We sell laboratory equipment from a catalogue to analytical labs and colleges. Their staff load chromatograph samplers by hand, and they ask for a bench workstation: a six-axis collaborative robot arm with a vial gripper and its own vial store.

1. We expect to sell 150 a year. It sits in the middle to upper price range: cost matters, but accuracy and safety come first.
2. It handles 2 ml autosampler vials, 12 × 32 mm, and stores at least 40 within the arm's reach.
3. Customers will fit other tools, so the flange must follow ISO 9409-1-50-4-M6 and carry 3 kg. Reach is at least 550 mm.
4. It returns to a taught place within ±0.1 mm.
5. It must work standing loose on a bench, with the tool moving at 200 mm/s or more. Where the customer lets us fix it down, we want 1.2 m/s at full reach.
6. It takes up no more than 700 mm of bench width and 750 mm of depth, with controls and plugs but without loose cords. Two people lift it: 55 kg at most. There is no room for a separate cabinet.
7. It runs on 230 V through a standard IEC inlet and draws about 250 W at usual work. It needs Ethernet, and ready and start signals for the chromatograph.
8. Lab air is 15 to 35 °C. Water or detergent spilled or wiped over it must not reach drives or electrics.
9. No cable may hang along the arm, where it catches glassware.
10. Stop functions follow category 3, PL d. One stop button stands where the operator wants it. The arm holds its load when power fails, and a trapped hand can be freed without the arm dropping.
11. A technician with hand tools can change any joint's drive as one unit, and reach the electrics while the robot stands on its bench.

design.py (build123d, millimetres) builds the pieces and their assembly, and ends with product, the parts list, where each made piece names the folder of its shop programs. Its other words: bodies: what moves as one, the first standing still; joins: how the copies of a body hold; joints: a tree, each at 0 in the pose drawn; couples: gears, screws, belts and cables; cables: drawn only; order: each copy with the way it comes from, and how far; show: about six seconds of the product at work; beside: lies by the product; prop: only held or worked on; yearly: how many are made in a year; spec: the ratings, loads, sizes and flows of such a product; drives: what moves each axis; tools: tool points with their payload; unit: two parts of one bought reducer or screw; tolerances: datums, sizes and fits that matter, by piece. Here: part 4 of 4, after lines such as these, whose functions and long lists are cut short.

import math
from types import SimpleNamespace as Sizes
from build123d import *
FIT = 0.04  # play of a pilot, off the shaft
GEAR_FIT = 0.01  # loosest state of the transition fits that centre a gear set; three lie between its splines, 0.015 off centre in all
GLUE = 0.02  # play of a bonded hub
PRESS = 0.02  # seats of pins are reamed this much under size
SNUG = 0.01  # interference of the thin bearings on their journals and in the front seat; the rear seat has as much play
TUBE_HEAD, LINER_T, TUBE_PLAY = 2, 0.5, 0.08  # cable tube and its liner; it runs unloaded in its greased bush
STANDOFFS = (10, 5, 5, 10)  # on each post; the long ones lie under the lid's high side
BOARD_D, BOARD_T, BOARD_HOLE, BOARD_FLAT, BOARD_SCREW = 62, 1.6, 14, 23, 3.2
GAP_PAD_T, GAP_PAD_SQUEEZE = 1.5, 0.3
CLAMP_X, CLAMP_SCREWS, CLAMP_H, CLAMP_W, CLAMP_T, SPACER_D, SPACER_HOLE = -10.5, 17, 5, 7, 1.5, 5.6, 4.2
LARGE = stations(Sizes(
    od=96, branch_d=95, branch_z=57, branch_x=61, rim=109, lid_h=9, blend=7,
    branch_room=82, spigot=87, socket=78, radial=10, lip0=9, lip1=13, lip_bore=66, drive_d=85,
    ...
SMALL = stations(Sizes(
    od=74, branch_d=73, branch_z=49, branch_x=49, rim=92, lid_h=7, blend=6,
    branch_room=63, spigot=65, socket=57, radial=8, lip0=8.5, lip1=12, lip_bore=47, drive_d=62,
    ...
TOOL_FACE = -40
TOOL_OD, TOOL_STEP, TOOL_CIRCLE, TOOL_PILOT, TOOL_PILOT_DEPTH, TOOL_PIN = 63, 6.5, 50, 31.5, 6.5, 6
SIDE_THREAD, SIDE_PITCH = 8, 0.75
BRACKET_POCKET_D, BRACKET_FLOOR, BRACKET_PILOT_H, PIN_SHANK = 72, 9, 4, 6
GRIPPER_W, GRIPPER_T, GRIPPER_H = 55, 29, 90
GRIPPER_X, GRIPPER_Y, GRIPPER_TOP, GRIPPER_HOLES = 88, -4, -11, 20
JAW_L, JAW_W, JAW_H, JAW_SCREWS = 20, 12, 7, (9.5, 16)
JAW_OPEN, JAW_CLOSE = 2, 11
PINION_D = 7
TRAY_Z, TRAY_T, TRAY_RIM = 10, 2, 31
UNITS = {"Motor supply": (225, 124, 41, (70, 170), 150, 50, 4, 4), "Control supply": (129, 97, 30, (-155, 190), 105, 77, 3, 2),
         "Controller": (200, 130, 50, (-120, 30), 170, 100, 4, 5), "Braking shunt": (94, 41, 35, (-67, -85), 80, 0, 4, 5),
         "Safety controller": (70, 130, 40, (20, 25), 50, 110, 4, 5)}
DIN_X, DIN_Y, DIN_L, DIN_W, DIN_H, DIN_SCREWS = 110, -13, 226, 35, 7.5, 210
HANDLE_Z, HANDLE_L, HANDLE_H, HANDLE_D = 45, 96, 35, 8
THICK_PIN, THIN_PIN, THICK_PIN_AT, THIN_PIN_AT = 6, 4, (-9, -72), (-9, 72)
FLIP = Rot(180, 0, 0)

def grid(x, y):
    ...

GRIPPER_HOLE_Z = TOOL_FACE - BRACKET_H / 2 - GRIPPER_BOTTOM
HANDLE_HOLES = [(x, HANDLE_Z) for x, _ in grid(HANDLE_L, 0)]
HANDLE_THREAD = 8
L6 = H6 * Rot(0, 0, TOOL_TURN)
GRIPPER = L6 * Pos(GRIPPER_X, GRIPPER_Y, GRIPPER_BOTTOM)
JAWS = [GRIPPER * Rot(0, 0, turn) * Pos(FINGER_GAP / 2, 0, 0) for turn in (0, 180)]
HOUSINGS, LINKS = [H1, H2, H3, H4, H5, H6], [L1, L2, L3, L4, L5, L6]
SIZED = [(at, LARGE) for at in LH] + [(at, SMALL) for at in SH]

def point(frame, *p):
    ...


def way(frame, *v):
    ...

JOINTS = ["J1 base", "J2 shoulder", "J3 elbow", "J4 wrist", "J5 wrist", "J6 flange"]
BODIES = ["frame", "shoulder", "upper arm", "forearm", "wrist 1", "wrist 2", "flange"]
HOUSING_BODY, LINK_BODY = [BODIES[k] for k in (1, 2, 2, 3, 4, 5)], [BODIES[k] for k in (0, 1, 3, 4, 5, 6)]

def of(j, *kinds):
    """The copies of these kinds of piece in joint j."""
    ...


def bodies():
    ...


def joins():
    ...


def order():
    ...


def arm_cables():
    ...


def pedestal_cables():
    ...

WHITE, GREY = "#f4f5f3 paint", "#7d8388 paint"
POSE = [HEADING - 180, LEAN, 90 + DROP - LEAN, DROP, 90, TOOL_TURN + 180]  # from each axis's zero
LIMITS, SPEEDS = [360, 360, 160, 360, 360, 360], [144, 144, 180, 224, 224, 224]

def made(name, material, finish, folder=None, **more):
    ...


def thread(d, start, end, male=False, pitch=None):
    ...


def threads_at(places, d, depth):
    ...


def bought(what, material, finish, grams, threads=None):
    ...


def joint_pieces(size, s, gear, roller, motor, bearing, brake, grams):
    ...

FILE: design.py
def joint_tolerances(size, s):
    """Each fit of a drive, from the face that its piece seats on and from its first fit; and the lengths that set its gaps."""
    def fit(d, z, band, position=None, ra=0.8):
        return {"at": [-d / 2, 0, z], "size": band, "ra": ra, **({"position": position} if position else {})}

    def face(d, z, place):
        return {"at": [-d / 2, 0, z], "place": place}

    def held(d, z, *features):
        return {"general": "ISO 2768-fH", "datums": [[-d / 2, 0, z], features[0]["at"]], "features": list(features)}

    rim, register, journal = s.drive_d - 1.2, [-s.pilot_band, 0], s.journal + SNUG
    return {
        f"{size} gear spacer": held(rim, s.ring1, fit(s.pilot, s.ring1 + 1, register), face(rim, s.spline0, 0.03)),
        f"{size} motor housing": held(rim, s.spline1, fit(s.pilot, s.spline1 + 1, register), fit(s.bearing - SNUG, s.seat1 - 1, "JS6", 0.012),
                                      fit(s.stator_seat, s.stack1, "H6", 0.02), face(s.bearing + 3, s.web0, 0.02), face(s.bearing - 0.8, s.seat1, 0.02),
                                      face(rim, s.case1, 0.05)),
        f"{size} rear flange": held(rim, s.case1, fit(s.stator_seat - GEAR_FIT, s.case1 - 0.5, "h6"), fit(s.bearing + SNUG, s.rear1 - 1, "H6", 0.012),
                                    face(s.bearing - 0.8, s.washer1, 0.05), face(s.brake_d - 10, s.brake0, 0.03)),
        f"{size} rotor shaft": held(s.journal + 0.8, s.seat1, fit(journal, s.seat1 - 1, "js5", ra=0.4), fit(journal, s.rear0 + 1, "js5", 0.01, 0.4),
                                    fit(s.shaft_end - GLUE, s.spline1 - 1, "h6", 0.01), fit(s.tube + 2, s.shaft1 - 1, "H7", 0.025),
                                    face(s.groove_d + 0.4, s.groove0, 0.05), face(s.journal + 0.8, s.rear0, 0.05)),
        f"{size} cable tube": held(s.tube_seat + 1.4, s.lip0, fit(s.tube_seat + PRESS, s.lip1, "h6"), fit(s.tube_seat - GEAR_FIT, s.cup0 + 2, [0, s.seat_band], 0.01),
                                   fit(s.tube - TUBE_PLAY, s.shaft1 - 1, "h6", 0.02, 0.4), face((s.tube + s.tube_bore) / 2, s.tube_end, 0.05))}


def tool_tolerances():
    """The tool flange's pilot, rim and pin hole take any tool made to ISO 9409-1; the bracket's pilot is held to enter."""
    z = TOOL_FACE + TOOL_STEP / 2
    pilot, spigot = [-TOOL_PILOT / 2, 0, z], [-(TOOL_PILOT - FIT) / 2, 0, BRACKET_PILOT_H / 2]
    return {
        "Tool flange": {"general": "ISO 2768-fH", "datums": [[-TOOL_CIRCLE / 2, 0, TOOL_FACE], pilot], "features": [
            {"at": pilot, "size": "H7", "ra": 1.6}, {"at": [-TOOL_OD / 2, 0, z], "size": "h8", "ra": 1.6, "position": 0.02},
            {"at": [(TOOL_CIRCLE - TOOL_PIN) / 2, 0, z], "size": "H7", "ra": 1.6, "position": 0.04}]},
        "Bracket": {"general": "ISO 2768-fH", "datums": [[-TOOL_CIRCLE / 2, 0, 0], spigot], "features": [{"at": spigot, "size": "h7", "ra": 1.6}]}}


def unit_piece(name, what, grams):
    *_, along, across, d, depth = UNITS[name]
    return {name: bought(what, "aluminium", "aluminium", grams, threads_at([Pos(x, y, 0) * FLIP for x, y in grid(along, across)], d, depth))}


def panel_piece(name, what, material, finish, grams, pitch):
    """A fitting with an M16 barrel, and its nut."""
    return {name: bought(what, material, finish, grams, [thread(16, [0, 0, 0], [0, 0, -15], True, pitch)]),
            f"{name} nut": bought(what, "brass", "nickel", 2.6, [thread(16, [0, 0, 0], [0, 0, 3], False, pitch)])}


def switch_piece(name, nut_name, what, finish, grams):
    """A switch for a 22 mm hole, and its nut."""
    return {name: bought(what, "PA6", finish, grams, [thread(22, [0, 0, 0], [0, 0, -13], True, 1.5)]),
            nut_name: bought(what, "PA6", "grey plastic", 4, [thread(22, [0, 0, -TRAY_T], [0, 0, -TRAY_T - 6], False, 1.5)])}


def standoff_piece(length):
    return bought(f"brass standoff M3, {length} mm high, with a 6 mm stud", "brass", "brass", round(0.3 + 0.19 * length, 1),
                  [thread(3, [0, 0, 0], [0, 0, -6], True), thread(3, [0, 0, length], [0, 0, length - 4])])


GRIPPER_NAME = "electric parallel gripper with rack and pinion, servo motor and encoder, 26 mm stroke, 15 to 50 N, 24 V"
FOOT_NAME = "rubber foot with stud 25 x 10, M6 x 18, 28 kg"
STOP_BOX_NAME = "emergency stop station 68 x 68 x 53 with mushroom head, 2 NC contacts, latching"
CONTACTOR_NAME = "DC contactor 48 V 30 A, coil 24 V, with mirror contact and rail clip"
BUTTON_NAME = "sealed push button for a 16 mm hole, momentary, 48 V 3 A"
STOP_NAME = "mushroom emergency stop switch for a 22 mm hole, 2 NC contacts, latching"
# J1 to J6, the jaws, and seconds: take a vial from the rack, tilt it to mix, set it in the sampler's turret, come back
CYCLE = [(-5.3, 2, 23.4, 25.4, 0, 5.3, 0, 0.9), (-5.3, 4.75, 24.4, 29.15, 0, 5.3, 0, 0.3), (-5.3, 4.75, 24.4, 29.15, 0, 5.3, 7, 0.3), (-5.3, 2, 23.4, 25.4, 0, 5.3, 7, 0.3),
         (-5.3, -9, 16.4, 7.4, 0, 5.3, 7, 0.4), (-25, -5, -20, -25, 50, -45, 7, 0.9), (-56, 17, -65, -48, 0, 16, 7, 1), (-56, 14.6, -55.9, -41.3, 0, 16, 7, 0.3),
         (-56, 14.6, -55.9, -41.3, 0, 16, -2, 0.3), (-56, 17, -65, -48, 0, 16, -2, 0.3), (0, 0, 0, 0, 0, 0, 0, 1.2)]
SHOW = [{"move": dict(zip([*JOINTS, "grip"], values)), "seconds": seconds} for *values, seconds in CYCLE]

product = {
    "name": "Six-axis collaborative robot arm with vial gripper, laboratory workstation",
    "yearly": 150,
    # The castings are heat treated to T6 at the foundry
    # The socket cap screws of the drives are class 12.9, and every screw of arm and hand goes in with thread lock, or in the lids a nylon patch
    # Gear sets, crossed roller bearings, brakes, encoder rings and lip seals are ordered to these sizes, not from stock
    "pieces": {
        **joint_pieces("Large", LARGE, "strain wave reducer, cup component set 25, 120 to 1, 67 N m, hollow wave generator", "bolted crossed roller bearing 20 x 85 x 17, sealed, static 21 kN",
                       "frameless torque motor 70 x 10, bore 40, 0.75 N m, 48 V, with thermistor", "thin section bearing 6705-2RS C3, 25 x 32 x 4",
                       "spring-applied brake 1 N m, 24 V, bore 24, 64 x 10", (235, 275, 210, 84, 126, 89, 103, 72, 3.5, 3.5, 150, 20, 14, 9)),
        **joint_pieces("Small", SMALL, "strain wave reducer, short cup component set 17, 100 to 1, 16 N m, hollow wave generator", "bolted crossed roller bearing 11 x 62 x 14.5, sealed, static 7.5 kN",
                       "frameless torque motor 50 x 8, bore 26, 0.25 N m, 48 V, with thermistor", "thin section bearing 6703-2RS C3, 17 x 23 x 4",
                       "spring-applied brake 0.25 N m, 24 V, bore 16, 50 x 9.5", (115, 120, 75, 24, 45, 40, 43, 32, 2, 2, 80, 11, 13, 12)),
        **made("Forearm gap ring", "rubber NBR", "#eeefed rubber", "small_gap_ring"),
        **made("Base", "aluminium A356", GREY), **made("Upper arm", "aluminium A356", WHITE), **made("Elbow", "aluminium A356", WHITE), **made("Forearm", "aluminium A356", WHITE),
        **made("Drive board", "FR4", "green"), **made("Wrist drive board", "FR4", "green"), **made("Tool board", "FR4", "green"),
        **made("Large heat spreader", "aluminium 6061-T6", "aluminium"), **made("Cable grip", "rubber NBR", "black rubber"),
        **made("Clamp bar", "stainless steel 304", "stainless steel"),
        "Large gap pad": bought(f"thermal pad {GAP_PAD_T} thick, 5 W/mK, insulating, self-adhesive, cut to shape", "silicone", "blue rubber", 1.3),
        "Large gap filler": bought("two-part thermal gap filler, 3.6 W/mK, peelable", "silicone", "pink rubber", 1.8),
        "Clamp spacer": bought(f"broaching standoff for circuit boards M3 x {CLAMP_H}, knurled, non-magnetic", "stainless steel 303", "stainless steel", 0.8,
                               [thread(3, [0, 0, CLAMP_H], [0, 0, 0.1 - BOARD_T])]),
        **made("Tool flange", "aluminium 6061-T6", "aluminium"), **made("Bracket", "aluminium 6061-T6", "aluminium"), **made("Finger", "aluminium 6061-T6", "aluminium"),
        **made("Mounting disc", "aluminium 6061-T6", "aluminium"), **made("Mounting plate", "aluminium 6061-T6", "aluminium"),
        **made("Drawer keeper", "aluminium 6061-T6", "aluminium"), **made("Vent hood", "aluminium 6061-T6", "aluminium"),
        **made("Pedestal shell", "steel DC01", WHITE), **made("Vial rack", "acetal (POM)", "#1238d0 plastic"),
        **made("Tray", "galvanised steel DX51D", "zinc steel"), **made("Drawer", "galvanised steel DX51D", "zinc steel"),
        **{k: v for name in ("Leg", "Side rail", "Cross rail", "Top rail", "Foot pad", "Anchor") for k, v in made(name, "mild steel S235", "grey paint").items()},
        **unit_piece("Motor supply", "enclosed power supply 48 V 600 W, 12.5 A, 225 x 124 x 41", 980),
        **unit_piece("Control supply", "enclosed power supply 24 V 108 W, 4.5 A, 129 x 97 x 30", 340),
        **unit_piece("Controller", "fanless industrial computer with Ethernet, CAN and digital inputs and outputs, 24 V 25 W", 1300),
        **unit_piece("Braking shunt", "shunt regulator 54 V with braking resistor", 150),
        **unit_piece("Safety controller", "programmable safety controller, category 3 PL d, 24 V 6 W, 24 inputs, 4 timed outputs, safe CAN with watchdog", 380),
        "Safety relay": bought("two-channel safety relay, 24 V, four force-guided contacts 48 V 3 A and a feedback contact, with rail clip", "PA6", "yellow plastic", 190),
        "Contactor": bought(CONTACTOR_NAME, "PA6", "grey plastic", 260), "Second contactor": bought(CONTACTOR_NAME, "PA6", "grey plastic", 260),
        "Circuit breaker": bought("electronic circuit breaker 48 V 10 A, limits the inrush, with rail clip", "PA6", "grey plastic", 65),
        "Terminal block": bought("plug-in terminal block with rail clip, 8 ways, 24 A, with two 2 A fuses and 4 earth ways", "PA6", "grey plastic", 140),
        "DIN rail": bought(f"top-hat rail TS 35 x 7.5, {DIN_L} long", "zinc steel", "zinc steel", 75),
        "Drawer handle": bought(f"bow handle {HANDLE_D} mm, {HANDLE_L} between its M4 threads", "aluminium", "aluminium", 19,
                                threads_at([Pos(x, 0, 0) * FLIP for x, _ in HANDLE_HOLES], 4, HANDLE_THREAD)),
        **{name: bought("cable tie 2.5 x 100", "PA6", "black plastic", 0.1) for name in ("Cable tie", "Pair tie")},
        "Stop box": bought(STOP_BOX_NAME, "PC", "yellow plastic", 135), "Stop box button": bought(STOP_BOX_NAME, "PA6", "red plastic", 28),
        "Cable clip": bought("nylon P-clip 7 mm, 10 wide, M4, black", "PA6", "black plastic", 0.7),
        **panel_piece("Reset button", BUTTON_NAME, "stainless steel 304", "stainless steel", 16, 1),
        **panel_piece("Stop socket", "panel socket M12 A, 5 pins, 60 V, 4 A, with M16 barrel and its plug", "brass", "nickel", 40, 1.5),
        **panel_piece("Network socket", "Ethernet panel socket M12 D, 4 pins, with M16 barrel", "brass", "nickel", 21, 1.5),
        **panel_piece("Signal socket", "signal panel socket M12 A, 8 pins, 30 V, 2 A, with M16 barrel", "brass", "nickel", 21, 1.5),
        "Mains inlet": bought("flanged mains inlet IEC 60320 C14 with two-pole switch and 6.3 A fuse", "PA6", "black plastic", 30),
        **switch_piece("Emergency stop button", "Stop button nut", STOP_NAME, "red plastic", 56),
        **switch_piece("Brake release switch", "Brake release switch nut", "key switch for a 22 mm hole, spring return, 2 NO contacts, 24 V", "black plastic", 70),
        **switch_piece("Axis selector", "Axis selector nut", "rotary selector switch for a 22 mm hole, 6 positions, 2 poles, 24 V", "black plastic", 60),
        "Fan": bought("axial fan 80 x 80 x 25, 24 V 2.4 W, 64 m3/h", "PBT-GF30", "black plastic", 74),
        "Cable gland": bought("nylon cable gland M12 x 1.5 for a 7 mm cable", "PA6", "black plastic", 4, [thread(12, [0, 0, 0], [0, 0, -8], True, 1.5)]),
        "Grommet": bought("rubber membrane grommet for a 30 mm hole, 1.5 mm panel", "rubber", "black rubber", 2.5),
        "Rubber foot": bought(FOOT_NAME, "rubber", "black rubber", 4),
        "Foot stud": bought(FOOT_NAME, "zinc steel", "zinc steel", 9.9, [thread(6, [0, 0, 0], [0, 0, 18], True)]),
        **{f"{name} rack pin": bought(f"self-clinching pilot pin {d} x 10, tapered", "stainless steel 303", "stainless steel", grams)
           for name, d, grams in (("Thick", THICK_PIN, 1.9), ("Thin", THIN_PIN, 0.9))},
        "Earth lug": bought("ring terminal M4", "copper", "tin", 0.5),
        "Short standoff": standoff_piece(min(STANDOFFS)), "Long standoff": standoff_piece(max(STANDOFFS)),
        "Bracket dowel": bought("diamond locating pin 6 x 6, press-in shank 6 x 6", "hardened steel", "ground steel", 2),
        "Tool socket": bought("circular connector M8 A, 4 pins, 30 V, 3 A, with angled plug", "brass", "black plastic", 9, [thread(SIDE_THREAD, [0, 0, 0], [0, 0, -9], True, SIDE_PITCH)]),
        "Teach button": bought("panel push button 8 mm, sealed", "stainless steel 304", "dark grey plastic", 4, [thread(SIDE_THREAD, [0, 0, 0], [0, 0, -12], True, SIDE_PITCH)]),
        "Gripper": bought(GRIPPER_NAME, "aluminium", "#1c2438 paint", 380,
                          threads_at([Pos(x, -GRIPPER_T / 2, GRIPPER_HOLE_Z + z) * Rot(90, 0, 0) for x, z in grid(GRIPPER_HOLES, GRIPPER_HOLES)], 3, 6.5)),
        "Gripper pinion": bought(GRIPPER_NAME, "steel", "steel", 1),
        "Jaw": bought(GRIPPER_NAME, "steel", "steel", 16, threads_at([Pos(x, 0, -JAW_H) * FLIP for x in JAW_SCREWS], 3, 5.5)),
        "Vial": {**bought("autosampler vial 2 ml, 12 x 32", "glass", "clear", 2.3), "prop": True},
        "Vial cap": {**bought("crimp cap 11 mm with septum", "aluminium", "#101c78 paint", 0.3), "prop": True},
        "Lid screw": {"bought": "ISO10642 M3x8", "finish": WHITE}, "Elbow screw": {"bought": "ISO10642 M5x12", "finish": "stainless steel"},
        "Disc screw": {"bought": "ISO10642 M6x20", "finish": "stainless steel"}, "Clamp screw": {"bought": "ISO7380 M3x6", "finish": "stainless steel"},
        **{name: {"bought": what} for name, what in {
            "Coupling screw": "ISO10642 M3x10", "Brake screw": "ISO4762 M3x10", "Clocking pin": "ISO2338 3x8", "Gripper pin": "ISO2338 3x8", "Foot dowel": "ISO2338 5x12",
            "Drive pin": "ISO2338 3x8", "Forearm pin": "ISO2338 3x8", "Keeper screw": "ISO4762 M4x25", "Drawer stop screw, thread lock": "ISO4762 M4x6",
            "Handle screw, thread lock": "ISO7380 M4x8", "Hood screw, thread lock": "ISO7380 M4x8",
            "Bracket screw": "ISO4762 M6x16", "Gripper screw": "ISO7380 M3x12", "Finger screw": "ISO7380 M3x8", "Tool board screw": "ISO7380 M3x6",
            "Cap screw": "ISO10642 M3x8", "Large spreader screw": "ISO4762 M3x16",
            "Foot screw": "ISO4762 M6x50", "Plate bolt": "ISO4762 M6x20", "Plate washer": "ISO7089 M6", "Plate nut": "ISO7040 M6",
            "Clinch nut": "CLINCH M4", "Shell screw": "ISO7380 M4x6", "Unit screw, thread lock": "ISO7380 M4x6", "Supply screw, thread lock": "ISO7380 M3x4",
            "Deck screw, thread lock": "ISO7380 M4x8", "Inlet screw": "ISO10642 M3x8", "Inlet nut": "CLINCH M3", "Fan screw": "ISO7380 M4x35", "Fan nut": "ISO10511 M4",
            "Earth stud": "STUD M4x10", "Earth nut": "ISO10511 M4", "Earth screw": "ISO7380 M4x6"}.items()}},
    "tolerances": joint_tolerances("Large", LARGE) | joint_tolerances("Small", SMALL) | tool_tolerances(),
    "beside": ["Stop box-1", "Stop box button-1"],
    "bodies": bodies(),
    "joins": joins(),
    # These are the arm's own ranges; on this pedestal the controller keeps it clear of the box, the rack and itself
    "joints": [
        *[{"name": name, "type": "hinge", "on": BODIES[j], "moves": BODIES[j + 1], "at": point(HOUSINGS[j], 0, 0, 0), "axis": way(HOUSINGS[j]),
           "range": [-LIMITS[j] - POSE[j], LIMITS[j] - POSE[j]]} for j, name in enumerate(JOINTS)],
        *[{"name": f"{name} rotor", "type": "hinge", "on": HOUSING_BODY[j], "moves": f"{name} rotor", "at": point(at, 0, 0, s.stack0), "axis": way(at)}
          for j, (name, (at, s)) in enumerate(zip(JOINTS, SIZED))],
        *[{"name": name, "type": "slide", "on": "flange", "moves": body, "at": point(at, 0, 0, 0), "axis": way(at, -1, 0, 0), "range": [-JAW_OPEN, JAW_CLOSE]}
          for name, body, at in zip(("grip", "second grip"), ("jaw", "second jaw"), JAWS)],
        {"name": "pinion", "type": "hinge", "on": "flange", "moves": "pinion", "at": point(GRIPPER, 0, 0, 10), "axis": way(GRIPPER)}],
    "couples": [
        *[{"follows": f"{name} rotor", "drive": name, "ratio": SIZED[j][1].ratio * (1 if LINK_BODY[j] == BODIES[j] else -1),
           "between": of(j, "wave generator", "flexspline"), "unit": True} for j, name in enumerate(JOINTS)],
        {"follows": "pinion", "drive": "grip", "ratio": 360 / (math.pi * PINION_D), "between": ["Gripper pinion-1", "Jaw-1"], "unit": True},
        {"follows": "second grip", "drive": "pinion", "ratio": math.pi * PINION_D / 360, "between": ["Jaw-2", "Gripper pinion-1"], "unit": True}],
    "drives": [
        *[{"joint": name, "by": of(j, "stator", "rotor"), "rated": 62 if j < 3 else 16, "peak": 157 if j < 3 else 37, "speed": SPEEDS[j], "brake": True}
          for j, name in enumerate(JOINTS)],
        {"joint": "grip", "by": ["Gripper-1", "Jaw-1"], "rated": 50, "peak": 50, "speed": 40}],
    "tools": [{"on": "Tool flange-1", "at": point(L6, 0, 0, TOOL_FACE), "payload_kg": 3}],  # the arm's rating at its flange; this gripper is for vials, and holds 0.3 kg with a reserve of three
    # Mains 230 V, 4 A: inlet with switch and fuse -> both supplies, by three-core leads.
    # Earth: inlet -> its own stud on the drawer -> the rail's earth ways -> one wire each to base, tray and shell.
    # Motor rail, 48 V, 10 A: motor supply -> both contactors in series -> 10 A breaker, which limits the inrush -> terminal block, with the braking shunt
    #   -> base cable -> the J1 to J6 boards in a chain, on two 6.5 A contacts a pole of their eight-way plugs. The controller keeps all axes within 480 W.
    # Logic rail, 48 V, 0.6 A, never cut: motor supply -> its own lead to the terminal block -> 2 A fuse -> signal lead -> each drive board's 100 V converter
    #   (5 V, then 3.3 V, 0.2 A) -> tool board, 1 A fuse -> 3.3 V, and 24 V, 0.5 A -> M8 socket -> gripper. Encoders, turn counts, CAN and grip live through a stop.
    # Hold rail, 48 V, 0.8 A: the same lead -> second 2 A fuse -> two contacts of the safety relay in series -> signal lead -> each gate driver and each brake.
    # 24 V, 4.5 A: control supply -> controller, safety controller and fan. Each contactor's coil: an output of the safety controller -> a contact of the relay.
    # Each motor: three leads to a keyed plug (large 7.2 A, 18 A at peak, on 30 A; small 3.4 A, 8 A, on two 6.5 A contacts), and a pair from its thermistor.
    #   Each brake: a pair to its board's 0.5 A fuse and switch, pulsed down to 24 V. Each encoder ring: read by a chip under its board; the turn is stored at
    #   power-off. Teach button: a pair to the tool board.
    # CAN: controller -> safety controller -> base cable -> each drive board -> tool board, which talks to the gripper by RS-485.
    # Second channel: on each drive board a monitor of another type reads the output encoder, the currents and both thermistors, checks them against the drive's
    #   own controller, and gates bridge and brake. The safety controller gets both channels' figures every 10 ms, and stops the arm if they differ, fail to
    #   come, or pass 140 N at the tool, an axis's range or the tool's speed limit. That is 250 mm/s until the four anchors are bolted down, so that no brake stop rocks the pedestal.
    # Stop: the box's button, any guard wired into its cord and the drawer's button lie in series in both channels of the safety controller. The controller
    #   halts the arm in 0.3 s. After 0.5 s the safety controller drops its coil outputs and the relay, with both contactors and the hold rail: the bridges lose
    #   supply and gate drive, and the brakes close, whatever the controller does. The relay's and the contactors' feedback contacts lie in the reset's loop.
    # Brake release: key switch and axis selector are two-channel inputs of the safety controller. While the key is held it closes the relay without the
    #   contactors, for the chosen axis alone. That board shorts its windings before it opens its brake, so J2 sinks at 7 degrees a second with 3 kg; its
    #   monitor closes the brake above 10.
    # Network socket and signal socket (the chromatograph's ready and start): to the controller.
    "cables": arm_cables() + pedestal_cables(),
    "order": order(),
    "show": SHOW,
    "spec": {"grams": 46000, "volts": 230, "watts": 250},  # the arm's 13 kg, and an estimate for hand, pedestal and electrics; watts at usual work
}
